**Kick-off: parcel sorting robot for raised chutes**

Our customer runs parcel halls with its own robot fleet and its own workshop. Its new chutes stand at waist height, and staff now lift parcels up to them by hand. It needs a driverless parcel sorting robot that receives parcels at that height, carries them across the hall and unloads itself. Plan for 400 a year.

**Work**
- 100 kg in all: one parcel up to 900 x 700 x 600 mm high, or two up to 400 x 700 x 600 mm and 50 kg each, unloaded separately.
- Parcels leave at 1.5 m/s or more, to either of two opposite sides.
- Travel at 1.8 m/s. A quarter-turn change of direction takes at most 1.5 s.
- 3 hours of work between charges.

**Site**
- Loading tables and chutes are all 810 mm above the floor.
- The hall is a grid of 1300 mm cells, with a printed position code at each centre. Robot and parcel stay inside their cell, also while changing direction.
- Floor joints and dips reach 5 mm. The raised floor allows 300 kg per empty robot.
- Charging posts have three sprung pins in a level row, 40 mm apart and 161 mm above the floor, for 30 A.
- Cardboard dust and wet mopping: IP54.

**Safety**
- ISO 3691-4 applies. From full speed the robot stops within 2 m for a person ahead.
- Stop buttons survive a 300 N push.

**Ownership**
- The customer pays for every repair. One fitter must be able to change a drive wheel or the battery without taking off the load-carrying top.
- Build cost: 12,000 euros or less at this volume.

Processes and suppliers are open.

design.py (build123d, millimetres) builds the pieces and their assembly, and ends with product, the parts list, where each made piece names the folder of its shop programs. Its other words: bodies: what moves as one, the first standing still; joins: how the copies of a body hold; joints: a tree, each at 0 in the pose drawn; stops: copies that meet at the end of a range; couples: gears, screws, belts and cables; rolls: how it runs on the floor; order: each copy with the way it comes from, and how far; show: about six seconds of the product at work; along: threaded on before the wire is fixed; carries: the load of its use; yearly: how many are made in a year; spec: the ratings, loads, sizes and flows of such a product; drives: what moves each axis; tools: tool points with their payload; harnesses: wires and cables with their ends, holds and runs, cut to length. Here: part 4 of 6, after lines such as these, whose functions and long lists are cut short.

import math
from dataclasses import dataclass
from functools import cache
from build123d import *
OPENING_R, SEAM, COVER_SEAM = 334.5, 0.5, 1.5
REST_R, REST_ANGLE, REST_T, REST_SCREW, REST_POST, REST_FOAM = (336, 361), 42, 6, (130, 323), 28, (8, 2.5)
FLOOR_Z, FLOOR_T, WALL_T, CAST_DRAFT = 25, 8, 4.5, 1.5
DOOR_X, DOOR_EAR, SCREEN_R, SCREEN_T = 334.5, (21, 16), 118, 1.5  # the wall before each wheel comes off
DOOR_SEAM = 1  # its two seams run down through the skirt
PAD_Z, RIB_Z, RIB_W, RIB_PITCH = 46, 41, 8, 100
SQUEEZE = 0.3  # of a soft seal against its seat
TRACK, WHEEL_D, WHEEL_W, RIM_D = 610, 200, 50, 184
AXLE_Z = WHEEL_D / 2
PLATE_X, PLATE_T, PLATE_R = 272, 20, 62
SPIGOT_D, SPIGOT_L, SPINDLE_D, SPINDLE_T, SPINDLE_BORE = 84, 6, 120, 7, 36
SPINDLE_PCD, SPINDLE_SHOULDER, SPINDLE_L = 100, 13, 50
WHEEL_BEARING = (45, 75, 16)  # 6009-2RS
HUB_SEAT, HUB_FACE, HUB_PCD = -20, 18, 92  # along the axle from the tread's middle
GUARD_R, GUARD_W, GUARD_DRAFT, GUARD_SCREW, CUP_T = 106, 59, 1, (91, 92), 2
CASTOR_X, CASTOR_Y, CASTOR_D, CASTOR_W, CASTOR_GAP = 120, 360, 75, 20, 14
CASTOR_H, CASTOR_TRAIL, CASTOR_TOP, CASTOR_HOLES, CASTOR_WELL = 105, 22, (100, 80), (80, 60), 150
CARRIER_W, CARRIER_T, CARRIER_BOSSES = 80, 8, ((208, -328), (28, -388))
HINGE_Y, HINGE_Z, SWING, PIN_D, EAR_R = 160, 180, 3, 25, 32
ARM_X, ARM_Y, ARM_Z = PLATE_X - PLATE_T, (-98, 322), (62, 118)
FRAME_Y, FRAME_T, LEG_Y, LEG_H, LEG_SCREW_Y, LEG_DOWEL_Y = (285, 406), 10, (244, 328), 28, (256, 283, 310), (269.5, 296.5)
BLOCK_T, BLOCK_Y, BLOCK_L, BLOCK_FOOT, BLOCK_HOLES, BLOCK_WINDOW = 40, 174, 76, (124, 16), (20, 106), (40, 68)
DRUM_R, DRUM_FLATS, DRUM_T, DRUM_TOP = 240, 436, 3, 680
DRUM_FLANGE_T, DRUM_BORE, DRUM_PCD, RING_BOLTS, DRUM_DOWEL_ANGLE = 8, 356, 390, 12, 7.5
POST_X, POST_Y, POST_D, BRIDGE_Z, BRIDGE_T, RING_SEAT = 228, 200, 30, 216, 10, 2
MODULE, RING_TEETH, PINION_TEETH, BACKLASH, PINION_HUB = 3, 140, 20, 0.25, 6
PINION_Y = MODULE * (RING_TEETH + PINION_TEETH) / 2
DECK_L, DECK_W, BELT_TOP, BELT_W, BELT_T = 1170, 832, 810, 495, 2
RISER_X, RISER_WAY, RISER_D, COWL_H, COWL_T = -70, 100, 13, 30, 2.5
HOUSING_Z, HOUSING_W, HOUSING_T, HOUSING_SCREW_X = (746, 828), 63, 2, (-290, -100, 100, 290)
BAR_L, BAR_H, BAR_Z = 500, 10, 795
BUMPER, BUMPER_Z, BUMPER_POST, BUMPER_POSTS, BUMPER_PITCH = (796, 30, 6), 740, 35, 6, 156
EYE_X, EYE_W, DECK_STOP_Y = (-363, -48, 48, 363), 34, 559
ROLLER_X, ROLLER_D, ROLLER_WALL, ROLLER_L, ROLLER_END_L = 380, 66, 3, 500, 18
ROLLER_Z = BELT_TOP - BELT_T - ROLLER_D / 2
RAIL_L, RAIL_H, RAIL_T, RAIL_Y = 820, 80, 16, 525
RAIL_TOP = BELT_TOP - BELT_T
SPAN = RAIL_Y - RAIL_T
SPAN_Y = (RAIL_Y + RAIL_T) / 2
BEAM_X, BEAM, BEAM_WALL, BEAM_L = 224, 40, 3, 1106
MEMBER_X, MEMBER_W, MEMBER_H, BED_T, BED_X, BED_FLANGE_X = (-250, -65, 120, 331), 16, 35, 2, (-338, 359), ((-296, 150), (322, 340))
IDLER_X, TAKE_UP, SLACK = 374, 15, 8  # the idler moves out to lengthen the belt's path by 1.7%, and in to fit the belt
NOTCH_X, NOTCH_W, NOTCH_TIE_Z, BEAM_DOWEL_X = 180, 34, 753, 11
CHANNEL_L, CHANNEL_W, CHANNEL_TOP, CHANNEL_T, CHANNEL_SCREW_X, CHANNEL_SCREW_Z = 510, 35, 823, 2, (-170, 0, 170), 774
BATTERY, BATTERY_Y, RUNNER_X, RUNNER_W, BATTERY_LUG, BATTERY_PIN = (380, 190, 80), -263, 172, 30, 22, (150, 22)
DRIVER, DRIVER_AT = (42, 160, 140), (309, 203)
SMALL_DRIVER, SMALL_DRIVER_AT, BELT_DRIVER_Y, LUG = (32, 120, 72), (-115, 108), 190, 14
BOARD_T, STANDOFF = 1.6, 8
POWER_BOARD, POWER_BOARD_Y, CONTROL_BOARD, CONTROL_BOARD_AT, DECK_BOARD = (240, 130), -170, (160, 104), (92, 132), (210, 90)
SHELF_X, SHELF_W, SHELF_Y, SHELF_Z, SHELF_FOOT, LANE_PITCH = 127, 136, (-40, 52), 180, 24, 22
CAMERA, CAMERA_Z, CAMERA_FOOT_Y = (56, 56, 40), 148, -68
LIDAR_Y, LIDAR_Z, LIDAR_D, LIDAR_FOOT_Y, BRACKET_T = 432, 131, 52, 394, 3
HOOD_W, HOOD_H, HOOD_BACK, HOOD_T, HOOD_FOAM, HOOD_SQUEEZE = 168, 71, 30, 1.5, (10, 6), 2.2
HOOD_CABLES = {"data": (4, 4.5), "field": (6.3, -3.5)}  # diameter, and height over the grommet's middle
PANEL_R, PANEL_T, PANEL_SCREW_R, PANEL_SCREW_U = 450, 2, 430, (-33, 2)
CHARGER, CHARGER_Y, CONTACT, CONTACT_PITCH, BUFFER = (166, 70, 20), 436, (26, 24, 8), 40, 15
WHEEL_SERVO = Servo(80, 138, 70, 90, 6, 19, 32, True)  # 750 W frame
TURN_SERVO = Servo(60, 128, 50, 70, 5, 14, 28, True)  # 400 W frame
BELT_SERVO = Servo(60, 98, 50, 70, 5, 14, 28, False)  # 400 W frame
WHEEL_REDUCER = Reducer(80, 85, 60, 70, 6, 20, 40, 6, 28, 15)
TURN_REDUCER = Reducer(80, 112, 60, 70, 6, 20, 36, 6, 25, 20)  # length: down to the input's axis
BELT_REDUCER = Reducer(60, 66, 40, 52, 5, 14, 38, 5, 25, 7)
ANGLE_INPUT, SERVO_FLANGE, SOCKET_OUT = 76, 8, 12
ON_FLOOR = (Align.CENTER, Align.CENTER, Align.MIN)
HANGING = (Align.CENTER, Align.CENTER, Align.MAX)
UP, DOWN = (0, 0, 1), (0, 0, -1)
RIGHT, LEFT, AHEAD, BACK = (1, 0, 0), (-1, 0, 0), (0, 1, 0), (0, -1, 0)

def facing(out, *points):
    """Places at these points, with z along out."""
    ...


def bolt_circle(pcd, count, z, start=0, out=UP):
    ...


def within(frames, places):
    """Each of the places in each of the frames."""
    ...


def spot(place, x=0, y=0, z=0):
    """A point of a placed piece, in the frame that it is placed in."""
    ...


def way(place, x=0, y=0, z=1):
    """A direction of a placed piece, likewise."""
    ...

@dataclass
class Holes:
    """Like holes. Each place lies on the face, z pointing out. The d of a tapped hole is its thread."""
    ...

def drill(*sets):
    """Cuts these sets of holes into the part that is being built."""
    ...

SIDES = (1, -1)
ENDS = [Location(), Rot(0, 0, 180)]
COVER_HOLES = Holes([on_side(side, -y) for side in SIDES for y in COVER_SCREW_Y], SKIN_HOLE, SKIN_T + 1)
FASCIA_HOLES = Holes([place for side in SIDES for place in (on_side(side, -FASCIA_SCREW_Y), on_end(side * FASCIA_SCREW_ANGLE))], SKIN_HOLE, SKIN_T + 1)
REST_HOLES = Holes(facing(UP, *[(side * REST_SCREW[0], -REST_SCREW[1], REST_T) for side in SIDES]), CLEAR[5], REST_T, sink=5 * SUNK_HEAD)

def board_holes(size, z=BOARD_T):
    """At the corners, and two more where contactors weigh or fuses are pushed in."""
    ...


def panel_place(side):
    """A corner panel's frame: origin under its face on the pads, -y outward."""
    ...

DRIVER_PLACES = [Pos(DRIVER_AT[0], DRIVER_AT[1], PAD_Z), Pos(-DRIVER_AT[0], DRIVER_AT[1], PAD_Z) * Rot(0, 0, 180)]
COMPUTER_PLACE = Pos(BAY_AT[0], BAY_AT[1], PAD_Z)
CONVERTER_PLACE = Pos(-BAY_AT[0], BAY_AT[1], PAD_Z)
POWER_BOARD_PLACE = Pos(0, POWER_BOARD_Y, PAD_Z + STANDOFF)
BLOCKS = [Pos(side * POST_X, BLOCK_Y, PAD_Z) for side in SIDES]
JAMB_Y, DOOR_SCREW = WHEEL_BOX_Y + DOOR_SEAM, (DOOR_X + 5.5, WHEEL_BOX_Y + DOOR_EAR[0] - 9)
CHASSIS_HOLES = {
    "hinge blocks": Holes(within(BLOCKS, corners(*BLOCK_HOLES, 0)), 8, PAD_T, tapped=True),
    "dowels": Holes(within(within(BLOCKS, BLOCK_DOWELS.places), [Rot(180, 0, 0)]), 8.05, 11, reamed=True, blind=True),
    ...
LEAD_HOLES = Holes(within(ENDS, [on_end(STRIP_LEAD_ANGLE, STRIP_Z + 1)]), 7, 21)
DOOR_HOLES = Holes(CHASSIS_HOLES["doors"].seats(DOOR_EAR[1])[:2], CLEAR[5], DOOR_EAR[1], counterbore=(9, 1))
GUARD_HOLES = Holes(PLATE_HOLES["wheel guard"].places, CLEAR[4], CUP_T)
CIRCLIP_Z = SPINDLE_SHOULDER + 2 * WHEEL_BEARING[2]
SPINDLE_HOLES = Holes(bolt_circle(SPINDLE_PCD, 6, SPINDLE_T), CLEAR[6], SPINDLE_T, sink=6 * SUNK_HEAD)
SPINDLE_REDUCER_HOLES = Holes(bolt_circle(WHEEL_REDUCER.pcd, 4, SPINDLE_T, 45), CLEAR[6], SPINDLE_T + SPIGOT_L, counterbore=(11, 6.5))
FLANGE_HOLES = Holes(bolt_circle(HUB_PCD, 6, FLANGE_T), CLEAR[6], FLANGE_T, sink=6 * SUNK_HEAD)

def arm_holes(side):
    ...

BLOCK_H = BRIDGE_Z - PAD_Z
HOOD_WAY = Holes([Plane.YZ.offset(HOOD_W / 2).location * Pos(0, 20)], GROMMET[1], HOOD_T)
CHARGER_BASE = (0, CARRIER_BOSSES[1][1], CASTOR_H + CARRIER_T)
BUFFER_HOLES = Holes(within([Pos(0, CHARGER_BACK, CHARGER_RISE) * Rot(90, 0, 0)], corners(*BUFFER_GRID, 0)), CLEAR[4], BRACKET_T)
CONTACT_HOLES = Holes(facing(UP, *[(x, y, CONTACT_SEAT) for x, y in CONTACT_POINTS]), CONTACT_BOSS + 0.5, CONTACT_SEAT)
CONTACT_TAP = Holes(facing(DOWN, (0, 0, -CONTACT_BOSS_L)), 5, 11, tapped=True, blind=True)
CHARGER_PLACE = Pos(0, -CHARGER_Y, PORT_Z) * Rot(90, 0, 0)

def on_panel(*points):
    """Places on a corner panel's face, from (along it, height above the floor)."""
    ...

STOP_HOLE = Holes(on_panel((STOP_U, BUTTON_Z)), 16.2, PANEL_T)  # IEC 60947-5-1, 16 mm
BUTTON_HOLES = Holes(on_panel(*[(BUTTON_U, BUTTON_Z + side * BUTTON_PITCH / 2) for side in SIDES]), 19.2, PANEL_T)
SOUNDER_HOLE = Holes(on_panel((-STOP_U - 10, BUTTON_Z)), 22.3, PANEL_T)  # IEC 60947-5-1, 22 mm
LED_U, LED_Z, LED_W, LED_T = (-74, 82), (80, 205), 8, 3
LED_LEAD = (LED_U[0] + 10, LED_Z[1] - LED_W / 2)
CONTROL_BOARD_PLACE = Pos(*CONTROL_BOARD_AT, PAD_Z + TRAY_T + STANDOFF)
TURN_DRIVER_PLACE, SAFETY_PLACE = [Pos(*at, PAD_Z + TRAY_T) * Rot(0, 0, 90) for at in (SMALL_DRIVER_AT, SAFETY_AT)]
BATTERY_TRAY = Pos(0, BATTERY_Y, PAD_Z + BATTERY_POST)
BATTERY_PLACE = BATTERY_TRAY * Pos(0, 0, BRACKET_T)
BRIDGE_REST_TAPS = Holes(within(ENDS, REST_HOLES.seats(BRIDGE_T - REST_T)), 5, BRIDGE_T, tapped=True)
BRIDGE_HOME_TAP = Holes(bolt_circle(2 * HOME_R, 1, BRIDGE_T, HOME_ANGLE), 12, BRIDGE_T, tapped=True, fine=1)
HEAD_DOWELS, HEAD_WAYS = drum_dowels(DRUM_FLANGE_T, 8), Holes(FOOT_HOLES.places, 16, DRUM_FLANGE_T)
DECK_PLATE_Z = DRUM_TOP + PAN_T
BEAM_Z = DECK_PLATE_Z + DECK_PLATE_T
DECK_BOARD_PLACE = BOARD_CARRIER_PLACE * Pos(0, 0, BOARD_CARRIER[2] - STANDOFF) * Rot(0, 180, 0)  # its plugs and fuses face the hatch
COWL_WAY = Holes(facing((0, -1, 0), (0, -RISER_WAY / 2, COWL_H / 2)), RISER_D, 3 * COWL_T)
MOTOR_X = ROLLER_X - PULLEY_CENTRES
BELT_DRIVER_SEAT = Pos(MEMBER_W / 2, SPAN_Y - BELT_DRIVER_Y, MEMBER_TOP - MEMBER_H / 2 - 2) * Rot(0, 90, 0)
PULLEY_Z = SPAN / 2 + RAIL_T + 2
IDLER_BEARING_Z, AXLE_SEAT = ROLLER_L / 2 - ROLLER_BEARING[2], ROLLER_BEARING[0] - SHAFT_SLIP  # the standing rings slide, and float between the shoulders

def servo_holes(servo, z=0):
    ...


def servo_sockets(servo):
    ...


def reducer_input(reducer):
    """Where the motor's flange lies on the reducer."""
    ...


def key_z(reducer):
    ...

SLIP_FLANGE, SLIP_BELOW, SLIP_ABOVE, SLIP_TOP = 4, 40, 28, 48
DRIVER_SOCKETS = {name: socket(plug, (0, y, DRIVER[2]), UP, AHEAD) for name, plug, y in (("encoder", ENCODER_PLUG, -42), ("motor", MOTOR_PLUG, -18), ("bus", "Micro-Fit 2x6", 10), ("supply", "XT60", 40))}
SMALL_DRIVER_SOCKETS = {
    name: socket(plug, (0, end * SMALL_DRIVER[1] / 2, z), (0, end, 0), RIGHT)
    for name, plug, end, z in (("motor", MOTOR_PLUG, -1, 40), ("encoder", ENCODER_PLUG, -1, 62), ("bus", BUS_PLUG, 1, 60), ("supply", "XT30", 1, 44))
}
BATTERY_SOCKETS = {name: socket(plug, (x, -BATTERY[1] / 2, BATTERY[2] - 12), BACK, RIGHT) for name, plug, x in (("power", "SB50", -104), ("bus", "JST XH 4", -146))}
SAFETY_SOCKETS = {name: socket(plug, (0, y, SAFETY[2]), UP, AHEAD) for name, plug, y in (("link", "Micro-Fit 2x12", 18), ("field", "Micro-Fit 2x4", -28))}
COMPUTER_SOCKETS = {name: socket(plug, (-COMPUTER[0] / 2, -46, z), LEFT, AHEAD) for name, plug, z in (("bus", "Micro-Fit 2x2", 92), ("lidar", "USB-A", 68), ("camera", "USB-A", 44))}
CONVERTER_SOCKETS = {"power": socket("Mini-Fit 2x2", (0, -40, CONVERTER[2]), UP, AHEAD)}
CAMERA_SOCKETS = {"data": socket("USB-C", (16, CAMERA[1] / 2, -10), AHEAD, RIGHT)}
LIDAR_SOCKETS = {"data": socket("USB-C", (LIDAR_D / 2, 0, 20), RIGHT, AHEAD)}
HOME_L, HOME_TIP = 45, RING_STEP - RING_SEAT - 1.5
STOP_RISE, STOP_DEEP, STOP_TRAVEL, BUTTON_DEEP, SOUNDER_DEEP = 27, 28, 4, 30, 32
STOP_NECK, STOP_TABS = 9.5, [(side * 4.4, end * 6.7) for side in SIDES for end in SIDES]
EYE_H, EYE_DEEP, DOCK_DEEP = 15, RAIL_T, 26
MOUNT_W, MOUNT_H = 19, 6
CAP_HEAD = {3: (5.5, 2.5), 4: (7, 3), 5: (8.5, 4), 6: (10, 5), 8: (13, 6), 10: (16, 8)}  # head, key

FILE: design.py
def make_nut(d, flats, height, collar=0):
    with BuildPart() as nut:
        with BuildSketch():
            RegularPolygon(flats / 2, 6, major_radius=False)
        extrude(amount=height)
        if collar:
            Cylinder(flats / 2 - 0.5, height + collar, align=ON_FLOOR)
        Cylinder(d / 2, 4 * height, mode=Mode.SUBTRACT)
    return nut.part


def standoff_tap(d, length):
    return Holes(facing(UP, (0, 0, length)), d, min(length - 2, 10), tapped=True)


def make_standoff(d, length):
    with BuildPart() as standoff:
        with BuildSketch():
            RegularPolygon(CAP_HEAD[d][0] / 2, 6, major_radius=False)
        extrude(amount=length)
        Cylinder(d / 2, 2 * d, align=HANGING)
        drill(standoff_tap(d, length))
    return standoff.part


# ---------------------------------------------------------------- where each copy stands

HERE = [Location()]
OVER = Rot(180, 0, 0)


def along(frames, *heights):
    return within(frames, [Pos(0, 0, z) for z in heights])


def both_ends(frames, z):
    return within(frames, [Pos(0, 0, z), OVER * Pos(0, 0, z)])


AXLES = within(ENDS, [Plane(origin=(0, 0, AXLE_Z), x_dir=(0, 1, 0), z_dir=(1, 0, 0)).location])
PLATES, HUBS, FLANGES = along(AXLES, PLATE_X), along(AXLES, TRACK / 2), along(AXLES, TRACK / 2 + HUB_FACE)
WHEEL_REDUCERS = along(PLATES, -SPIGOT_L)
DRIVE_PLATES = along(AXLES[:1], PLATE_X, -ARM_X)
WHEEL_GUARDS = within(PLATES, [Rot(0, 180, 0)])
WHEEL_INPUTS = within(WHEEL_REDUCERS, [reducer_input(WHEEL_REDUCER)])
WHEEL_MOTORS = within(WHEEL_INPUTS, [Rot(0, 0, 90)])
WHEEL_BEARINGS = along(PLATES, SPINDLE_SHOULDER, SPINDLE_SHOULDER + WHEEL_BEARING[2])
CASTORS = [Pos(side * CASTOR_X, end * CASTOR_Y, CASTOR_H) for end in (-1, 1) for side in SIDES]
CARRIER = Pos(0, -CASTOR_Y, CASTOR_H)
HINGES = [Pos(0, HINGE_Y, HINGE_Z) * Rot(0, side * 90, 0) for side in SIDES]
HINGE_PINS = along(HINGES, PLATE_X)
LIMITERS = CHASSIS_HOLES["limiters"].places

BRIDGE, RING, SLIP = along(HERE, BRIDGE_Z, BRIDGE_Z + BRIDGE_T - RING_SEAT, BRIDGE_Z + BRIDGE_T)
RESTS = along(ENDS, BRIDGE_Z + BRIDGE_T + REST_POST)
TURN_GEAR = Pos(0, PINION_Y, BRIDGE_Z)
TURN_MOTOR = TURN_GEAR * reducer_input(TURN_REDUCER)
TURN_SHAFT = TURN_GEAR * Rot(0, 0, 180 / PINION_TEETH)
BUTTON_PANELS, SOUNDER_PANELS = [within(ENDS, [panel_place(side)]) for side in SIDES]
LIDAR, LIDAR_FOOT = Pos(0, LIDAR_Y, LIDAR_Z), Pos(0, LIDAR_FOOT_Y, PAD_Z)
BEAMS = within(ENDS, [Pos(BEAM_X, 0, BEAM_Z)])
COWL = Pos(RISER_X, 0, BEAM_Z)
CONVEYORS = within(ENDS, [Pos(0, -SPAN_Y, ROLLER_Z)])
CROSSWISE = within(CONVEYORS, [Rot(90, 0, 0)])
OUTER_RAILS, INNER_RAILS = along(CROSSWISE, SPAN / 2 + RAIL_T), along(CROSSWISE, -SPAN / 2)
RAILS = along(CROSSWISE, SPAN / 2 + RAIL_T, -SPAN / 2)
BUMPERS = within(OUTER_RAILS, [Pos(0, HOUSING_Z[0] - ROLLER_Z, BUMPER_POST)])
DRIVE_ROLLERS, IDLERS = [within(CROSSWISE, [Pos(x, 0)]) for x in (ROLLER_X, -IDLER_X)]
BELT_REDUCERS = within(CROSSWISE, [Pos(MOTOR_X, 0, SPAN / 2)])
BELT_MOTORS = within(BELT_REDUCERS, [reducer_input(BELT_REDUCER)])
BELT_CASES = within(BELT_MOTORS, ENDS[1:])
BELT_DRIVERS = within(CONVEYORS, [Pos(MEMBER_X[2], 0) * BELT_DRIVER_SEAT])
PULLEYS = within(CROSSWISE, [Pos(x, 0, PULLEY_Z) for x in (ROLLER_X, MOTOR_X)])
ROLLER_BEARINGS = both_ends(DRIVE_ROLLERS, SPAN / 2) + both_ends(IDLERS, IDLER_BEARING_Z)
HOUSINGS = within(ENDS, [Pos(0, -DECK_L / 2, HOUSING_Z[1])])
CHANNELS = within(ENDS, [Pos(0, -RAIL_Y - RAIL_T, CHANNEL_TOP)])
EYES = within(ENDS, [Pos(x, -RAIL_Y - RAIL_T / 2, RAIL_TOP) for x in EYE_X])
DOCKS = within(ENDS, [Pos(RAIL_L / 2, 0, RAIL_TOP - RAIL_H)])
STOPS = within(BUTTON_PANELS, STOP_HOLE.places) + within(ENDS, [Pos(0, -DECK_STOP_Y, CHANNEL_TOP)])
BUTTONS = within(BUTTON_PANELS, BUTTON_HOLES.places)
SOUNDERS = within(SOUNDER_PANELS, SOUNDER_HOLE.places)
BOARDS = {"Power board": (POWER_BOARD_PLACE, POWER_BOARD), "Control board": (CONTROL_BOARD_PLACE, CONTROL_BOARD), "Deck board": (DECK_BOARD_PLACE, DECK_BOARD)}
BOARD_POSTS = [(board, place * hole) for board, (place, size) in BOARDS.items() for hole in board_holes(size, -STANDOFF)]
CORNER_STRIPS = within(BUTTON_PANELS, on_panel((0, sum(LED_Z) / 2))) + within(within(SOUNDER_PANELS, on_panel((0, sum(LED_Z) / 2))), ENDS[1:])
BAR_STRIPS = within(CHANNELS, [Pos(0, -CHANNEL_W, BAR_Z - CHANNEL_TOP) * Rot(90, 0, 0)])
HOME = BRIDGE * BRIDGE_HOME_TAP.seats(HOME_TIP)[0]
BUFFERS = within([Pos(CHARGER_BASE)], BUFFER_HOLES.places)
CONTACTS = within([CHARGER_PLACE], CONTACT_HOLES.places)
TERMINALS = within(CONTACTS, CONTACT_TAP.places)
HOUSING_POST = HOUSING_Z[1] - HOUSING_T - RAIL_TOP


# ---------------------------------------------------------------- wiring
#
# Rails, each with its fuse and its thinnest wire
#   BAT      battery, 50.4 V (57.4 full): 70 A, AWG6; all five motors at their ratings take 63 A
#   CHARGE   30 A from the dock: 40 A, AWG8; contactor K2 is shut only when docked, and the pads' voltage is read back
#   DRIVE    BAT through precharge and contactor K1: RIGHT, LEFT and DECK (25 A, AWG10), TURN (10 A, AWG16)
#   BELT1/2  DECK on the deck board: 15 A blade fuses for 58 V, which break 1000 A; AWG16; their return PGND meets the signals' ground only on the power board
#   AUX      BAT or the charging pads, through diodes, to the converter: 5 A, AWG18
#   +24V     boards, computer, sensors and lights: 3 A, AWG24
#   LOGIC    the drivers' logic, encoders and brakes, which stay alive in a stop: 3 A, 0.25 mm2 (on the deck 1 A, 0.14 mm2)
#   +3V3     a 0.5 A regulator on the control board and one on the deck board; 5 V for encoders and USB comes from drivers and computer
# Loads
#   wheel motors, brakes, encoders       their wheel driver            Right and Left wheel motor
#   turn motor, brake, encoder           small driver 3                Turn motor
#   belt motors and encoders             small drivers 1 and 2         Belt motor 1 and 2
#   all drivers: CAN, STO, LOGIC         control or deck board         Drive bus, Belt bus 1 and 2
#   wheel drivers: RAMP, wheels' speed   safety controller             Right and Left drive bus, Safety link
#   camera, lidar                        computer, safety controller   Camera, Lidar, Lidar field
#   home switch, battery's BMS           control board J12, J11        Home switch, Battery bus
#   contact strips                       control board J14, J15        Contact strip 1 and 2
#   buttons, lights                      control board J6, J7          Button trunk and corner 1 and 2
#   sounders, lights                     control board J8, J9          Sounder trunk and corner 1 and 2
#   parcel sensors, light bars           deck board J7, J8             Deck trunk and end 1 and 2
#   dock sensors                         deck board J9, J10            Dock sensor 1 and 2
# The safety controller watches the four stop buttons (in series, in two pulsed channels), both strips' end resistors, the lidar's field, the home switch, and each wheel's speed and direction.
#   Fields   CASE_1 to 4 choose the lidar's field by the speed: 0.35 m to 0.3 m/s, 0.6 to 0.8, 1.15 to 1.4, and 2 m above that.
#   Field    RAMP drops, and the drivers stop the robot at 1.5 m/s2, feeding the battery. K1 stays shut, and it goes on by itself 2 s after the field is clear.
#   Stop     A stop button or a strip starts the same ramp. At rest, or at once if the speed leaves the ramp, STO goes from all five drivers and the brakes fall in.
#            Either channel opens K1, whose mirror contact must answer before a reset counts. A reset is a press and a release. The drivers test the brakes at each charge.
#   Reverse  No sensor looks toward -y, so the robot turns on the spot and runs forward. It backs only onto its charger: at 0.1 m/s at most,
#            and only while the home switch finds the deck crosswise, when the contact strip leads it by 70. A pressed strip allows only a creep away from it.
#   Release  The upper button at the lidar end only asks for it, by a press of 2 s and a release. RELEASE is the safety controller's own pulse-tested output:
#            it lifts the brakes only from rest and for 60 s, so that the robot can be pushed. Any stop, any drive command, or more than 0.3 m/s drops it.
#            With a flat battery or a blown fuse, a pack held on the charging pads feeds it.
# The upper button at the charging end wakes the BMS.

LINK = ["+24V", "GND", "LOGIC", "GND", "STO_A", "STO_B", "DRIVE_ON", "CHARGE_ON", "PRECHARGE", "MIRROR", "BAT_SENSE", "DRIVE_SENSE", "CHARGE_SENSE", "PILOT_IN"]
DRIVE_BUS = ["CANH", "CANL", "GND", "STO_A", "STO_B", "LOGIC", "GND", "RELEASE"]
RING_WAYS = ["+24V", "GND", "CANH", "CANL", "TEST_A", "TEST_B", "STOP_A2", "STOP_B2", "STO_A", "STO_B"]
SAFETY_LINK = ["+24V", "GND", "TEST_A", "TEST_B", "STOP_A4", "STOP_B4", "EDGE1", "EDGE1_BACK", "EDGE2", "EDGE2_BACK", "RESET", "STO_A", "STO_B", "MIRROR", "CANH", "CANL"]
SAFETY_LINK += ["RELEASE_ASK", "RELEASE", "RAMP", "HOME", "RIGHT_A", "RIGHT_B", "LEFT_A", "LEFT_B"]


def stop_nets(k):
    """Into and out of both contacts of the k-th stop button of the chain."""
    return [net for channel in "AB" for net in (f"STOP_{channel}{k - 1}" if k > 1 else f"TEST_{channel}", f"STOP_{channel}{k}")]


PINS = {
    "Power board": {
        "J1": ["BAT", "GND"], "J2": ["CHARGE", "GND"], "J3": ["GND", "RIGHT"], "J4": ["GND", "LEFT"], "J5": ["GND", "TURN"], "J6": ["GND", "DECK"],
        "J7": ["GND", "GND", "AUX", "RAW24"], "J8": LINK, "J9": ["PILOT"],
    },
    "Control board": {
        "J1": LINK, **{ref: [*DRIVE_BUS, "RAMP", "GND", f"{hand}_A", f"{hand}_B"] for ref, hand in (("J2", "RIGHT"), ("J3", "LEFT"))}, "J4": DRIVE_BUS, "J5": RING_WAYS,
        **{f"J{k + 5}": [*stop_nets(k + 2), *upper, "+24V", "RESET", "+24V", "LIGHT"] for k, upper in ((1, ("GND", "START")), (2, ("+24V", "RELEASE_ASK")))},
        **{ref: ["+24V", "HORN", "+24V", "LIGHT"] for ref in ("J8", "J9")},
        "J10": ["+24V", "GND", "CANH", "CANL"], "J11": ["CANH", "CANL", "GND", "START"], "J12": ["+24V", "GND", "HOME"], "J13": SAFETY_LINK,
        **{f"J{k + 13}": [f"EDGE{k}", f"EDGE{k}_BACK"] for k in (1, 2)},
    },
    "Deck board": {
        "J1": ["PGND", "DECK"], "J2": RING_WAYS, "J3": ["PGND", "BELT1"], "J4": ["PGND", "BELT2"], **{ref: [*DRIVE_BUS[:-1], "GND"] for ref in ("J5", "J6")},
        **{f"J{k + 6}": [*stop_nets(k), "+24V", "BAR", *[net for eye in range(4 * k - 3, 4 * k + 1) for net in ("+24V", "GND", f"EYE{eye}")]] for k in (1, 2)},
        **{f"J{k + 8}": ["+24V", "GND", f"DOCK{k}"] for k in (1, 2)},
    },
}


def mount_at(at, out, run):
    return Plane(origin=at, x_dir=run, z_dir=out).location


# Lanes over each shelf, from the middle outward, and across the deck plate's edge
LANES = (("camera", "link", "computer", "buttons", "lidar", "right supply"), ("battery bus", "strip", "sounder", None, "turn supply", "left supply"))
DECK_LANES = {"bus 1": 150, "dock 1": 125, "supply 1": 100, "trunk": 30, "riser": -32, "supply 2": -100, "dock 2": -125, "bus 2": -150}
CARRIER_TOP, TRUNK_Z, FRONT_TRUNK_Z = CASTOR_H + CARRIER_T, 186, 138
MOUNTS = {
    **{
        f"{name} lane": (f"Loom shelf-{k}", mount_at((side * (SHELF_X + (j - 2.5) * LANE_PITCH), 5, SHELF_Z), UP, AHEAD))
        for k, (side, names) in enumerate(zip(SIDES, LANES), 1) for j, name in enumerate(names) if name
    },
    **{f"{hand} {name}": (f"Wheel reducer-{k}", WHEEL_MOTORS[k - 1] * mount_at((WHEEL_SERVO.frame / 2 + 0.25, y, 13), RIGHT, UP)) for k, hand in enumerate(("Right", "Left"), 1) for name, y in (("phases", 10), ("encoder", -12))},
    **{
        f"{hand} block {name}": (f"Hinge block-{k}", block * mount_at((side * x, -BLOCK_L / 2, BLOCK_H - 26), BACK, UP))
        for k, (hand, side, block) in enumerate(zip(("Right", "Left"), SIDES, BLOCKS), 1) for name, x in (("phases", 10), ("encoder", -10))
    },
    **{name: ("Hinge block-1", mount_at((POST_X - BLOCK_T / 2, POST_Y, z), LEFT, AHEAD)) for name, z in (("right supply", 200), ("lidar front", 154))},
    "right bus": ("Hinge block-1", mount_at((POST_X, BLOCK_Y + BLOCK_L / 2, 170), AHEAD, (1, 0, 2))),
    **{
        f"{kind} trunk 2{which}": (f"Wheel driver-{k}", mount_at((side * (DRIVER_AT[0] - DRIVER[0] / 2), y, FRONT_TRUNK_Z), (-side, 0, 0), AHEAD))
        for k, (kind, side) in enumerate(zip(("Sounder", "Button"), SIDES), 1) for which, y in ((" back", 140), ("", 204))
    },
    **{f"turn driver {k}": ("Small driver-3", TURN_DRIVER_PLACE * mount_at((x, y, SMALL_DRIVER[2]), UP, AHEAD)) for k, x, y in ((1, -6, 22), (2, 5, -22))},
    **{name: ("Castor carrier-1", mount_at((x, y, CARRIER_TOP), UP, AHEAD)) for name, x, y in (("battery", -102, -380), ("battery bus", -124, -335), ("charging", 15, -335))},
    "battery tray": ("Battery tray-1", BATTERY_TRAY * mount_at((-110, BATTERY[1] / 2 + 0.5 + BRACKET_T, 22), AHEAD, UP)),
    "floor": ("Chassis-1", mount_at((215, 268, FLOOR_Z + FLOOR_T), UP, (1, 1, 0))),
    **{name: ("Pedestal panel-2", mount_at((DRUM_T - DRUM_FLATS / 2, 0, z), RIGHT, UP)) for name, z in (("riser foot", 440), ("riser head", 570))},
    **{f"deck {name}": ("Deck plate-1", mount_at((x, -200, BEAM_Z), UP, AHEAD)) for name, x in DECK_LANES.items()},
    **{f"deck trunk {k}": ("Deck plate-1", mount_at((DECK_LANES["trunk"], y, BEAM_Z), UP, AHEAD)) for k, y in ((2, 0), (3, 200))},
    **{f"dock middle {k}": ("Deck plate-1", mount_at((DECK_LANES[f"dock {k}"], -84, BEAM_Z), UP, AHEAD)) for k in (1, 2)},
}
for k, end in enumerate(ENDS, 1):
    MOUNTS |= {
        f"Button panel {k}": (f"Button panel-{k}", BUTTON_PANELS[k - 1] * mount_at((-24, PANEL_T, 140), AHEAD, RIGHT)),
        f"Sounder panel {k}": (f"Sounder panel-{k}", SOUNDER_PANELS[k - 1] * mount_at((24, PANEL_T, 140), AHEAD, RIGHT)),
        f"pan {k}": ("Underpan-1", end * mount_at((0, -495, DECK_PLATE_Z), UP, AHEAD)),
        f"rail {k}": (f"Outer rail-{k}", end * mount_at((100, -RAIL_Y - RAIL_T, 755.5), BACK, UP)),
        f"rail middle {k}": (f"Outer rail-{k}", end * mount_at((-30, -RAIL_Y - RAIL_T, 750), BACK, RIGHT)),
        **{f"channel {k} {hand}": (f"Light channel-{k}", end * mount_at((side * 190, -DECK_STOP_Y, CHANNEL_TOP - CHANNEL_T), DOWN, RIGHT)) for hand, side in (("right", 1), ("left", -1))},
    }
# Each belt driver's leads are tied to the walls of the inner rail's notch, clear of both belts' edges.
MOUNTS |= {
    f"notch {name} {k}": (f"Inner rail-{k}", end * mount_at((NOTCH_X - side * NOTCH_W / 2, -MOUNT_W / 2, NOTCH_TIE_Z), (side, 0, 0), UP))
    for k, end in enumerate(ENDS, 1) for name, side in zip(("supply", "bus"), SIDES)
}


def saddle_at(side, z, outward):
    """On the outer (1) or the inner (-1) side of a post."""
    return f"Bridge post-{1 + (side < 0)}", mount_at((side * (POST_X + outward * POST_D / 2), -POST_Y, z), (side * outward, 0, 0), AHEAD)


SADDLES = {
    "converter": saddle_at(-1, 140, 1), "strip": saddle_at(-1, 95, -1), "Button trunk 1": saddle_at(1, TRUNK_Z, 1), "Sounder trunk 1": saddle_at(-1, TRUNK_Z, 1),
    **{name: saddle_at(1, PAD_Z + mouth.position.Z, -1) for name, (_, mouth) in COMPUTER_SOCKETS.items()},
}

# Free lengths, run by run
FREE = {
    "Battery": [165, 125], "Battery bus": [235, 195, 208, 205], "Board link": [220, 185], "Safety link": [140], "Charging": [145, 98, 150, 120, 105, 120], "Converter": [220, 100],
    "Right supply": [305, 200, 186], "Left supply": [300, 250], "Turn supply": [300, 200], "Right drive bus": [165, 140], "Left drive bus": [220, 292], "Turn drive bus": [480],
    "Slip ring supply": [305], "Slip ring signals": [240], "Home switch": [125], "Computer": [185, 250, 89], "Camera": [75, 315, 170], "Lidar": [75, 250, 210, 300, 35], "Lidar field": [280, 58],
    "Contact strip 1": [265, 285, 220], "Contact strip 2": [180, 140], "Button trunk 1": [185, 255, 44], "Button corner 1": [120, 175, 110, 130, 75], "Button trunk 2": [200, 220, 64, 38],
    "Button corner 2": [135, 175, 110, 130, 75], "Sounder trunk 1": [295, 270, 44], "Sounder corner 1": [120, 175, 75], "Sounder trunk 2": [238, 64, 38], "Sounder corner 2": [135, 175, 75],
    "Right wheel motor": [43, 185, 144, 125, 165, 160], "Left wheel motor": [43, 175, 168, 125, 186, 205], "Turn motor": [170, 250], "Riser": [285, 135, 270, 165, 50, 73, 80],
    "Belt motor 1": [165, 115], "Belt motor 2": [165, 115], "Belt supply 1": [160, 245, 132], "Belt bus 1": [145, 234, 135], "Dock sensor 1": [145, 117, 325], "Belt supply 2": [150, 260, 132],
    "Belt bus 2": [145, 250, 135], "Dock sensor 2": [145, 117, 325], "Deck trunk 1": [80, 90], "Deck end 1": [75, 150, 105, 130, 190, 160, 185, 190, 175, 125],
    "Deck trunk 2": [125, 210, 210, 310, 90], "Deck end 2": [75, 150, 105, 130, 190, 160, 185, 190, 175, 125],
}
COLOURS = {"GND": "black", "PGND": "black", "+24V": "red", "CANH": "yellow", "CANL": "green", "PE": "green-yellow", "U": "brown", "V": "grey", "W": "blue"}
SIGNAL_COLOURS = ("white", "orange", "violet", "blue", "grey", "brown", "pink")
OPEN_BASE = "Battery tray screw-4"  # the base is wired from above, before the turntable goes on
AWG10_CUPS = {"mm2": 6}  # an XT60's solder cups take AWG10


def colour(net, pin, amps):
    return COLOURS.get(net, "red" if amps >= 3 else SIGNAL_COLOURS[pin % len(SIGNAL_COLOURS)])


def on_board(board, ref, threaded=False):
    """Flying leads that are threaded through a hole get their housing afterwards."""
    return {"board": f"{board} board-1", "ref": ref, "keyed": f"label {ref}", **({"fitted_in_place": True} if threaded else {})}


def plugged(copy, place, mouth, **more):
    plug, local = mouth
    return {"on": copy, "by": plug, "at": spot(place * local), "out": way(place * local), "row": way(place * local, *RIGHT), **more}


def leads(copy, place, by="lead", pitch=1.6):
    """Wires that leave a unit along the z of this place."""
    return {"on": copy, "by": by, "at": spot(place), "out": way(place), "row": way(place, *RIGHT), "pitch": pitch}


def tied(name, d):
    """A bundle of this diameter on one of the mounts or saddles."""
    piece, kind = ("Tie mount", MOUNTS) if name in MOUNTS else ("Post saddle", SADDLES)
    place = kind[name][1]
    return {"tie": f"{piece}-{list(kind).index(name) + 1}", "at": spot(place, 0, 0, MOUNT_H + d / 2 + 0.2), "along": way(place, *RIGHT)}


def in_hood_grommet(name):
    place = LIDAR * HOOD_WAY.places[0]
    return {"by": "Hood grommet-1", "at": spot(place, 0, HOOD_CABLES[name][1], -HOOD_T / 2), "along": way(place)}


def wires(nets, size, amps, start="a", end="b", skip=0):
    """A wire for each net, from the pins after the skipped ones."""
    return [[net, f"{start}.{skip + k}", f"{end}.{k}", f"{size} {colour(net, skip + k, amps)}", amps] for k, net in enumerate(nets, 1)]


def fanned(nets, **counts):
    """The pins of end a go in turn to these ends, so many to each."""
    found = []
    for end, count in counts.items():
        found += wires(nets[len(found) : len(found) + count], *SIGNAL, end=end, skip=len(found))
    return found


def cable(kind, d, nets, amps=0.1, start="a", end="b", skip=0):
    cores = [[net, str(k), str(k), colour(net, k, amps), amps] for k, net in enumerate(nets, skip + 1)]
    return {"kind": f"{len(nets)}x{kind} cable", "d": d, "from": start, "to": end, "cores": cores}


def loom(nets, size, amps, end="b"):
    """Single wires, but a twisted pair for CAN."""
    pair = [cable("0.25 twisted pair", 3.6, ["CANH", "CANL"], end=end, skip=nets.index("CANH"))] if "CANH" in nets else []
    return {"wires": [wire for wire in wires(nets, size, amps, end=end) if not wire[0].startswith("CAN")], "cables": pair}


def harness(name, after, ends, holds, runs, cover=None, **conductors):
    """Each run lists its ends, holds and points; the free lengths are set between them."""
    lengths, laid = iter(FREE.get(name, ())), []
    for run in runs:
        via = [part for stop in run[:-1] for part in ([stop, next(lengths, 0)] if isinstance(stop, str) else [list(stop)])] + [run[-1]]
        laid.append({"via": via, "cover": cover} if cover and (run[0] == "a" or run[-1] in [*holds, "light"]) else via)
    return {"name": name, "after": after, "ends": ends, "holds": holds, "runs": laid, **conductors}


def motor_harness(name, after, servo, motor, driver, power_way, encoder_way, **holds):
    """Phases, earth and brake in a braid, and the encoder's screened cable beside it."""
    ends = {"a": plugged(*motor, servo_sockets(servo)["motor"]), "b": at_driver(driver, "motor"), "c": plugged(*motor, servo_sockets(servo)["encoder"]), "d": at_driver(driver, "encoder")}
    size, amps = ("AWG12 silicone", 19) if servo is WHEEL_SERVO else MEDIUM
    nets = ["U", "V", "W", "PE", "BRAKE+", "BRAKE-"]
    power = wires(nets, size, amps)[:3] + wires(nets, size, 0)[3:4] + wires(nets, "AWG16 silicone", 0.5)[4:] * servo.brake
    encoder = cable("0.14 screened", 4.4, ["+5V", "GND", "SD+", "SD-"], start="c", end="d")
    return harness(name, after, ends, holds, [["a", *power_way, "b"], ["c", *encoder_way, "d"]], "braid", wires=power, cables=[encoder])


def wheel_harness(k, hand, power_way, encoder_way):
    """It leaves the rocker for the hinge block beside the hinge, where the two hardly move."""
    holds = {f"{where}{name}": tied(f"{hand} {where}{name}", d) for where in ("", "block ") for name, d in (("phases", 12.8), ("encoder", 4.4))}
    side, motor = SIDES[k - 1], (f"Wheel motor-{k}", WHEEL_MOTORS[k - 1])
    ways = ["phases", (side * 236, 30, 156), (side * 238, 100, 156), "block phases", *power_way], ["encoder", (side * 218, 30, 142), (side * 218, 108, 155), "block encoder", *encoder_way]
    return motor_harness(f"{hand} wheel motor", "Box screw-1", WHEEL_SERVO, motor, WHEEL_DRIVERS[k - 1], *ways, **holds)


def link(name, board, ref, far, route, conductor, after=OPEN_BASE, **holds):
    """From one socket of a board to one far end, in single wires (size, amps) or a cable (kind, diameter, amps)."""
    nets, single, flying = PINS[f"{board} board"][ref], conductor[0].startswith("AWG"), far.get("by") == "lead"
    cores = loom(nets, *conductor) if single else {"cables": [cable(conductor[0], conductor[1], nets, conductor[2])]}
    cups = AWG10_CUPS if conductor is HEAVY else {}
    return harness(name, after, {"a": on_board(board, ref, flying) | cups, "b": far if flying else far | cups}, holds, [["a", *route, "b"]], "braid" * single, **cores)


def usb(name, copy, place, sockets, route, **holds):
    ends = {"a": plugged("Computer-1", COMPUTER_PLACE, COMPUTER_SOCKETS[name.lower()]), "b": plugged(copy, place, sockets["data"])}
    return harness(name, OPEN_BASE, ends, holds, [["a", *route, "b"]], cables=[{"kind": "USB cable", "d": 4, "from": "a", "to": "b", "amps": 0.5}])


STOP_BODIES, STOP_CONTACTS = [[f"{where} {part}-{k}" for where in ("Base", "Deck") for k in (1, 2)] for part in ("stop", "stop contacts")]
PANEL_BUTTONS = ["Push button-1", "Push button-2", "Release button-1", "Push button-3"]


def stop_tabs(k):
    tips = STOPS[k - 1] * OVER * Pos(0, 0, STOP_DEEP + 6)
    return leads(STOP_CONTACTS[k - 1], tips, "solder") | {"pins": {str(pin): spot(tips, *tab) for pin, tab in enumerate(STOP_TABS, 1)}}


def strip_leads(k, panel, side):
    return leads(f"Corner strip-{k}", panel * on_panel((side * LED_LEAD[0], LED_LEAD[1]))[0] * OVER, "solder", 2)


def plug_pair(trunk, branch, nets, place, body, after):
    """Where a unit that is wired on the bench parts from the robot: the trunk's end and the unit's."""
    half = {"by": f"Micro-Fit 2x{len(nets) // 2}", "body": body, "at": spot(place), "row": way(place, *RIGHT), "after": after}
    return half | {"out": way(place), "mates": f"{branch}.a"}, half | {"out": way(place, *DOWN), "mates": f"{trunk}.b", "fitted_in_place": True}


def corner(kind, k, ref, ends, branches, counts, route, holds):
    """A corner panel's loom, and its trunk from the control board."""
    side, nets, names = 1 if kind == "Button" else -1, PINS["Control board"][ref], (f"{kind} trunk {k}", f"{kind} corner {k}")
    panel, d = ENDS[k - 1] * panel_place(side), 6 if side > 0 else 4.2
    x, z = (POST_X + 24, TRUNK_Z) if k == 1 else (PLATE_X + 7, FRONT_TRUNK_Z)
    near, far = plug_pair(*names, nets, ENDS[k - 1] * mount_at((side * x, -POST_Y - 50, z), AHEAD, UP), "chassis", OPEN_BASE)
    runs = [["a", "panel"], *[["panel", *[spot(panel, side * u, y, z) for u, y, z in points], end] for end, points in (branches | {"light": [(-48, 22, 146), (-62, 26, 154)]}).items()]]
    tie = tied(f"{kind} panel {k}", d)
    return [
        link(names[0], "Control", ref, near, [*route, "post"], SIGNAL, post=tied(names[0], d), **holds),
        harness(names[1], tie["tie"], {"a": far, **ends}, {"panel": tie}, runs, "braid", wires=fanned(nets, **counts, light=2)),
    ]


def button_corner(k, route, **holds):
    ends = {"stop": stop_tabs(k), "light": strip_leads(k, BUTTON_PANELS[k - 1], 1)}
    ends |= {name: leads(PANEL_BUTTONS[j], BUTTONS[j] * OVER * Pos(0, 0, BUTTON_DEEP + 6), "solder", 6) for name, j in (("upper", 2 * k - 2), ("reset", 2 * k - 1))}
    branches = {"stop": [(-48, 30, 138), (-30, 72, 122), (12, 66, 104)], "upper": [(-48, 26, 134), (-42, 58, 120)], "reset": [(-50, 24, 128), (-44, 58, 96)]}
    return corner("Button", k, f"J{k + 5}", ends, branches, {"stop": 4, "upper": 2, "reset": 2}, route, holds)


def sounder_corner(k, route, **holds):
    ends = {"horn": leads(f"Sounder-{k}", SOUNDERS[k - 1] * OVER * Pos(0, 0, SOUNDER_DEEP)), "light": strip_leads(k + 2, SOUNDER_PANELS[k - 1], -1)}
    return corner("Sounder", k, f"J{k + 7}", ends, {"horn": [(-48, 30, 134), (-25, 66, 118), (24, 60, 102)]}, {"horn": 2}, route, holds)


def deck_end_loom(k, *ties):
    def at(*point):
        return spot(ENDS[k - 1], *point)

    ref, names = f"J{k + 6}", (f"Deck trunk {k}", f"Deck end {k}")
    near, far = plug_pair(*names, PINS["Deck board"][ref], ENDS[k - 1] * mount_at((55, -554, 706), LEFT, UP), "deck", f"@conveyor {k}")
    ends = {"a": far, "stop": stop_tabs(k + 2), "bar": leads(f"Bar strip-{k}", BAR_STRIPS[k - 1] * mount_at((-BAR_L / 2, 0, LED_T / 2), LEFT, AHEAD))}
    ends |= {f"eye{j + 1}": leads(f"Parcel sensor-{4 * k - 3 + j}", EYES[4 * k - 4 + j] * mount_at((0, -RAIL_T / 2, 8), BACK, RIGHT)) for j in range(4)}
    holds = {"rail": tied(f"rail {k}", 8), "middle": tied(f"rail middle {k}", 5.3)} | {hand: tied(f"channel {k} {hand}", 4.5) for hand in ("right", "left")}
    runs = [
        ["a", "rail"],
        ["rail", at(70, -562, 785), at(15, -560, 762), "stop"],
        ["rail", at(75, -562, 808), "eye3"],
        ["rail", at(125, -557, 805), "right", at(330, -560, 816), "eye4"],
        ["rail", at(70, -549, 782), at(25, -549, 752), "middle", at(-120, -555, 795), "left"],
        ["left", at(-330, -560, 816), "eye1"],
        ["left", at(-80, -562, 815), "eye2"],
        ["left", at(-262, -560, 805), at(-274, -570, 797), "bar"],
    ]
    trunk = {f"tie{j}": tied(name, 8) for j, name in enumerate([*ties, f"pan {k}"], 1)}
    return [
        link(names[0], "Deck", ref, near, list(trunk), SIGNAL, "Deck screw-1", **trunk),
        harness(names[1], f"Housing standoff-{len(HOUSING_SCREW_X) * k}", ends, holds, runs, "braid", wires=fanned(PINS["Deck board"][ref], stop=4, bar=2, eye1=3, eye2=3, eye3=3, eye4=3)),
    ]


WHEEL_DRIVERS = [(f"Wheel driver-{k}", place, DRIVER_SOCKETS) for k, place in enumerate(DRIVER_PLACES, 1)]
SMALL_DRIVERS = [(f"Small driver-{k}", place, SMALL_DRIVER_SOCKETS) for k, place in enumerate([*BELT_DRIVERS, TURN_DRIVER_PLACE], 1)]
WHEEL_BUS, BUS, DECK_BUS, SENSOR = ("0.25 screened", 7.9, 0.7), ("0.25 screened", 6.8, 0.7), ("0.14 screened", 5.4, 0.2), ("0.25", 4.3, 0.2)
MAIN, HEAVY, MEDIUM, FINE, SIGNAL = ("AWG6 silicone", 66), ("AWG10 silicone", 20), ("AWG16 silicone", 10), ("AWG22", 1), ("AWG24", 0.2)


def at_driver(driver, name, **more):
    return plugged(*driver[:2], driver[2][name], **more)


def ring_leads(y, pitch):
    """They leave the stator's end face, and so pass the bridge's hole ahead of it."""
    return leads("Slip ring stator-1", SLIP * mount_at((0, y, -SLIP_BELOW), DOWN, RIGHT), pitch=pitch)


def belt_leads(k, supply_way, bus_way):
    driver, after, side = SMALL_DRIVERS[k - 1], f"@conveyor {k}", SIDES[k - 1]
    dock = leads(f"Dock sensor-{k}", DOCKS[k - 1] * mount_at(((DECK_W - RAIL_L) / 2 - DOCK_DEEP, -RAIL_T / 2, -4), LEFT, AHEAD))

    def ties(name, d):
        notch = tied(f"notch {name} {k}", d)
        return {"plate": tied(f"deck {name} {k}", d), "notch": notch | {"after": notch["tie"]}}

    return [
        link(f"Belt supply {k}", "Deck", f"J{k + 2}", at_driver(driver, "supply", after=f"@bed {k}"), ["plate", *supply_way, "notch"], MEDIUM, after, **ties("supply", 6.4)),
        link(f"Belt bus {k}", "Deck", f"J{k + 4}", at_driver(driver, "bus", after=f"@bed {k}"), ["plate", *bus_way, "notch"], DECK_BUS, after, **ties("bus", DECK_BUS[1])),
        link(f"Dock sensor {k}", "Deck", f"J{k + 8}", dock, ["plate", "middle", (side * 198, 0, 708), (side * 250, 0, 708)], SENSOR, "@conveyor 2", plate=tied(f"deck dock {k}", SENSOR[1]), middle=tied(f"dock middle {k}", SENSOR[1])),
    ]


ROTOR_TOP = SLIP * Pos(0, 0, SLIP_TOP)
ROTOR_LEADS = [*bolt_circle(17, len(RING_WAYS), 0), *bolt_circle(6, 2, 0, 90)]
HARNESSES = [
    link("Battery", "Power", "J1", plugged("Battery-1", BATTERY_PLACE, BATTERY_SOCKETS["power"], amps=120, after="Battery screw-1"), [(-96, -305, 118), "carrier", (-103, -428, 160)], MAIN, "Board screw-1", carrier=tied("battery", 15)),  # an SB50 on AWG6 is rated 120 A
    link(
        "Battery bus", "Control", "J11", plugged("Battery-1", BATTERY_PLACE, BATTERY_SOCKETS["bus"], after="Battery screw-1"),
        [(5, 100, 150), (-60, 60, 188), "lane", (-95, -110, 192), "tray", (-112, -195, 112), (-120, -300, 120), "carrier", (-124, -385, 122), (-136, -428, 158)], ("0.25 screened", 5, 0.1),
        lane=tied("battery bus lane", 5), tray=tied("battery tray", 5), carrier=tied("battery bus", 5),
    ),
    link("Board link", "Power", "J8", on_board("Control", "J1"), [(94, -100, 165), "lane", (88, 75, 175)], ("AWG20", 2), lane=tied("link lane", 8.6)),
    link("Safety link", "Control", "J13", plugged("Safety controller-1", SAFETY_PLACE, SAFETY_SOCKETS["link"]), [(98, 178, 140), (100, 200, 158)], SIGNAL, "Tray driver screw-1"),
    harness(
        "Charging", "Board screw-1",
        {
            "a": on_board("Power", "J2"), "b": on_board("Power", "J9"),
            **{name: {"on": f"Charging contact-{k}", "by": "ring M5", "at": spot(TERMINALS[k - 1]), "out": list(UP), "row": list(AHEAD)} for k, name in enumerate(("minus", "pilot", "plus"), 1)},
        },
        {"carrier": tied("charging", 13), "fork": {"at": [0, -402, 165], "along": list(UP)}},
        [["a", (60, -285, 100), "carrier", (6, -385, 128), "fork"], ["b", (35, -260, 112), "carrier"], *[["fork", (0.6 * x, -406, 202), (x, -424, 210), name] for name, x in (("minus", -CONTACT_PITCH), ("pilot", 0), ("plus", CONTACT_PITCH))]],
        "braid",
        wires=[["GND", "a.2", "minus.1", "AWG8 silicone black", 30], ["CHARGE", "a.1", "plus.1", "AWG8 silicone red", 30], ["PILOT", "b.1", "pilot.1", "AWG22 white", 0.1]],
    ),
    link("Converter", "Power", "J7", plugged("Converter-1", CONVERTER_PLACE, CONVERTER_SOCKETS["power"]), [(-135, -140, 105), (-230, -150, 135), "post", (-275, -236, 158)], ("AWG18", 4), post=tied("converter", 6.4)),
    link(
        "Right supply", "Power", "J3", at_driver(WHEEL_DRIVERS[0], "supply"), [(75, -140, 120), (155, -120, 135), (182, -65, 182), "lane", (188, 160, 200), "post", (212, 245, 205), (260, 258, 222), (296, 250, 234)], HEAVY,
        lane=tied("right supply lane", 11.2), post=tied("right supply", 11.2),
    ),
    link("Left supply", "Power", "J4", at_driver(WHEEL_DRIVERS[1], "supply"), [(-80, -125, 120), (-160, -115, 138), (-182, -65, 182), "lane", (-215, 62, 195), (-285, 105, 220), (-305, 140, 234)], HEAVY, lane=tied("left supply lane", 11.2)),
    link("Turn supply", "Power", "J5", at_driver(SMALL_DRIVERS[2], "supply"), [(-45, -108, 135), (-135, -95, 150), (-160, -55, 186), "lane", (-175, 62, 182), (-210, 85, 130), (-210, 104, 100)], MEDIUM, lane=tied("turn supply lane", 6.4)),
    link("Right drive bus", "Control", "J2", at_driver(WHEEL_DRIVERS[0], "bus"), [(150, 185, 122), (200, 218, 138), "block", (255, 222, 222), (290, 216, 238)], WHEEL_BUS, block=tied("right bus", WHEEL_BUS[1])),
    link("Left drive bus", "Control", "J3", at_driver(WHEEL_DRIVERS[1], "bus"), [(0, 135, 130), (-60, 104, 135), "driver", (-200, 98, 182), (-255, 96, 202), (-287, 135, 230), (-301, 175, 232)], WHEEL_BUS, driver=tied("turn driver 1", WHEEL_BUS[1])),
    link("Turn drive bus", "Control", "J4", at_driver(SMALL_DRIVERS[2], "bus"), [(30, 170, 150), (-80, 150, 172), (-170, 128, 172), (-214, 118, 140)], BUS),
    link("Slip ring supply", "Power", "J6", ring_leads(-12, 6), [(4, -48, 166), (14, -108, 145)], HEAVY, "@turntable"),
    link("Slip ring signals", "Control", "J5", ring_leads(12, 1.7), [(8, 48, 166), (32, 86, 135)], FINE, "@turntable"),
    link("Home switch", "Control", "J12", leads("Home switch-1", HOME * OVER * Pos(0, 0, HOME_L)), [], SENSOR, "@turntable"),

    link(
        "Computer", "Control", "J10", plugged("Computer-1", COMPUTER_PLACE, COMPUTER_SOCKETS["bus"]), [(115, 78, 172), "lane", (150, -90, 182), (196, -155, 142), "post"], ("0.34 screened", 5.7, 0.8),
        lane=tied("computer lane", 5.7), post=tied("bus", 5.7),
    ),
    usb("Camera", "Camera-1", Pos(0, 0, CAMERA_Z), CAMERA_SOCKETS, ["post", (190, -125, 100), (120, -90, 140), (75, -55, 182), "lane", (62, 72, 182), (25, 82, 145)], post=tied("camera", 4), lane=tied("camera lane", 4)),
    usb(
        "Lidar", "Lidar-1", LIDAR, LIDAR_SOCKETS, ["rear", (205, -120, 135), (163, -55, 186), "lane", "front", (165, 380, 165), spot(LIDAR, HOOD_W / 2 + 20, 0, 24), "grommet"],
        rear=tied("lidar", 4), lane=tied("lidar lane", 4), front=tied("lidar front", 4), grommet=in_hood_grommet("data"),
    ),
    harness(
        "Lidar field", OPEN_BASE, {"a": plugged("Safety controller-1", SAFETY_PLACE, SAFETY_SOCKETS["field"], fitted_in_place=True, keyed="label"), "b": leads("Lidar-1", LIDAR * mount_at((LIDAR_D / 2, 0, 10), RIGHT, AHEAD))},
        {"grommet": in_hood_grommet("field")}, [["a", (148, 260, 165), (145, 385, 155), spot(LIDAR, HOOD_W / 2 + 20, 0, 17), "grommet", "b"]],
        cables=[cable("0.25", HOOD_CABLES["field"][0], ["+24V", "GND", "FIELD_A", "FIELD_B", *[f"CASE_{k}" for k in range(1, 5)]], SENSOR[2])],
    ),
    link(
        "Contact strip 1", "Control", "J14", leads("Contact strip-1", LEAD_HOLES.places[0] * OVER), [(0, 112, 160), (-80, 62, 190), "lane", (-120, -70, 188), (-190, -135, 120), "post", (-222, -262, 66), (-280, -316, 41)], SENSOR,
        lane=tied("strip lane", SENSOR[1]), post=tied("strip", SENSOR[1]),
    ),
    link("Contact strip 2", "Control", "J15", leads("Contact strip-2", LEAD_HOLES.places[1] * OVER), [(178, 160, 100), (194, 225, 66), "floor", (280, 316, 40)], SENSOR, floor=tied("floor", SENSOR[1])),
    *button_corner(1, [(140, 78, 172), "lane", (175, -85, 200), (240, -150, 188)], lane=tied("buttons lane", 6)),
    *button_corner(2, [(15, 160, 135), (-45, 118, 138), "driver", (-190, 104, 138), (-255, 100, 138), (-276, 115, 138), "back"], driver=tied("turn driver 2", 6), back=tied("Button trunk 2 back", 6)),
    *sounder_corner(1, [(0, 124, 170), (-100, 66, 192), "lane", (-160, -85, 200), (-240, -150, 188)], lane=tied("sounder lane", 4.2)),
    *sounder_corner(2, [(165, 150, 125), (200, 104, 136), (255, 100, 138), (277, 115, 138), "back"], back=tied("Sounder trunk 2 back", 4.2)),
    wheel_harness(1, "Right", [(252, 128, 228), (295, 168, 236)], [(232, 110, 228), (285, 122, 234)]),
    wheel_harness(2, "Left", [(-254, 128, 228), (-292, 190, 238)], [(-236, 116, 228), (-280, 160, 238), (-300, 225, 234)]),
    motor_harness("Turn motor", "@turntable", TURN_SERVO, ("Turn motor-1", TURN_MOTOR), SMALL_DRIVERS[2], [(-50, 185, 94), (-10, 140, 92)], [(-60, 190, 114), (-10, 145, 114)]),
    harness(
        "Riser", "Deck screw-1",
        {
            "a": leads("Slip ring rotor-1", ROTOR_TOP) | {"pins": {str(pin): spot(ROTOR_TOP * place) for pin, place in enumerate(ROTOR_LEADS, 1)}},
            "power": on_board("Deck", "J1", threaded=True) | AWG10_CUPS, "signals": on_board("Deck", "J2", threaded=True),
        },
        {
            "foot": tied("riser foot", RISER_D), "head": tied("riser head", RISER_D), "plate": tied("deck riser", RISER_D), "fork": {"at": [-29, -248, 704], "along": list(BACK)},
            "cowl": {"by": "Riser cowl-1", "at": spot(COWL * COWL_WAY.places[0], 0, 0, -COWL_T / 2), "along": list(BACK)},
        },
        [["a", (-100, 0, 355), "foot", "head", (-170, 10, 632), (-90, 24, 662), (-70, 0, 698), "cowl", "plate", "fork"], ["fork", "power"], ["fork", "signals"]],
        "spiral",
        wires=loom(RING_WAYS, *FINE, "signals")["wires"] + wires(PINS["Deck board"]["J1"], *HEAVY, end="power", skip=len(RING_WAYS)),
        cables=loom(RING_WAYS, *FINE, "signals")["cables"],
    ),
    *[motor_harness(f"Belt motor {k}", f"@bed {k}", BELT_SERVO, (f"Belt motor-{k}", BELT_CASES[k - 1]), SMALL_DRIVERS[k - 1], [], []) for k in (1, 2)],
    *belt_leads(1, [(150, -70, 700), (170, -18, 718)], [(178, -70, 698), (187, -18, 718)]),
    *belt_leads(2, [(-150, -70, 702), (-170, 0, 720)], [(-178, -70, 698), (-187, 0, 720)]),
    *deck_end_loom(1),
    *deck_end_loom(2, "deck trunk", "deck trunk 2", "deck trunk 3"),
]

PLACES = {
    "Chassis": HERE,
    "Cover": ENDS,
    "Fascia": ENDS,
    "Cover gasket": ENDS,
    "Fascia gasket": ENDS,
    "Right lens": ENDS,
    "Left lens": ENDS,
    "Cover screw": within(ENDS, COVER_HOLES.places + FASCIA_HOLES.places),
    "Cover rest": RESTS,
    "Cover seal": along(RESTS, REST_T),
    "Rest standoff": within([BRIDGE], BRIDGE_REST_TAPS.places),
    "Rest screw": within(RESTS, REST_HOLES.places),
    "Contact strip": ENDS,
    "Wheel door": ENDS,
    "Wheel screen": within(AXLES, [Pos(0, -AXLE_Z, DOOR_X - SCREEN_T)]),
    "Door gasket": within(ENDS, [Pos(DOOR_X + 1, end * JAMB_Y, FLOOR_Z) * Rot(-end * CAST_DRAFT, 0, 0) * Pos(0, -end * (DOOR_SEAM + SQUEEZE) / 2, SEAM) for end in SIDES]),
    "Door screw": within(ENDS, DOOR_HOLES.seats()),
    "Drive plate": DRIVE_PLATES,
    "Dowel": [seat for side in SIDES for seat in arm_holes(side)["dowels"].seats(-2 * FRAME_T)] + HEAD_DOWELS.seats(DRUM_TOP - 2 * DRUM_FLANGE_T),
    "Drive plate screw": [seat for side in SIDES for seat in arm_holes(side)["screws"].places],
    "Wheel guard": WHEEL_GUARDS,
    "Wheel guard screw": within(within(WHEEL_GUARDS, GUARD_HOLES.seats(-CUP_T)), [OVER]),
    "Guard seal": WHEEL_GUARDS,
    "Slot wiper": along(ENDS, FLOOR_Z + FLOOR_T),
    "Spindle": PLATES,
    "Spindle screw": within(PLATES, SPINDLE_HOLES.places),
    "Wheel bearing inner": WHEEL_BEARINGS,
    "Wheel bearing outer": WHEEL_BEARINGS,
    "Circlip": along(PLATES, CIRCLIP_Z + 0.05),
    "Wheel hub": HUBS,
    "Tyre": HUBS,
    "Clamp ring": along(PLATES, CIRCLIP_Z),
    "Drive flange": FLANGES,
    "Flange screw": within(FLANGES, FLANGE_HOLES.places),
    "Wheel reducer": WHEEL_REDUCERS,
    "Wheel reducer input": WHEEL_INPUTS,
    "Wheel reducer output": WHEEL_REDUCERS,
    "Wheel key": along(WHEEL_REDUCERS, key_z(WHEEL_REDUCER)),
    "Wheel reducer screw": within(PLATES, SPINDLE_REDUCER_HOLES.seats()),
    "Wheel motor": WHEEL_MOTORS,
    "Wheel motor rotor": WHEEL_MOTORS,
    "Wheel motor screw": within(along(WHEEL_MOTORS, -SERVO_FLANGE), within([OVER], servo_holes(WHEEL_SERVO))),
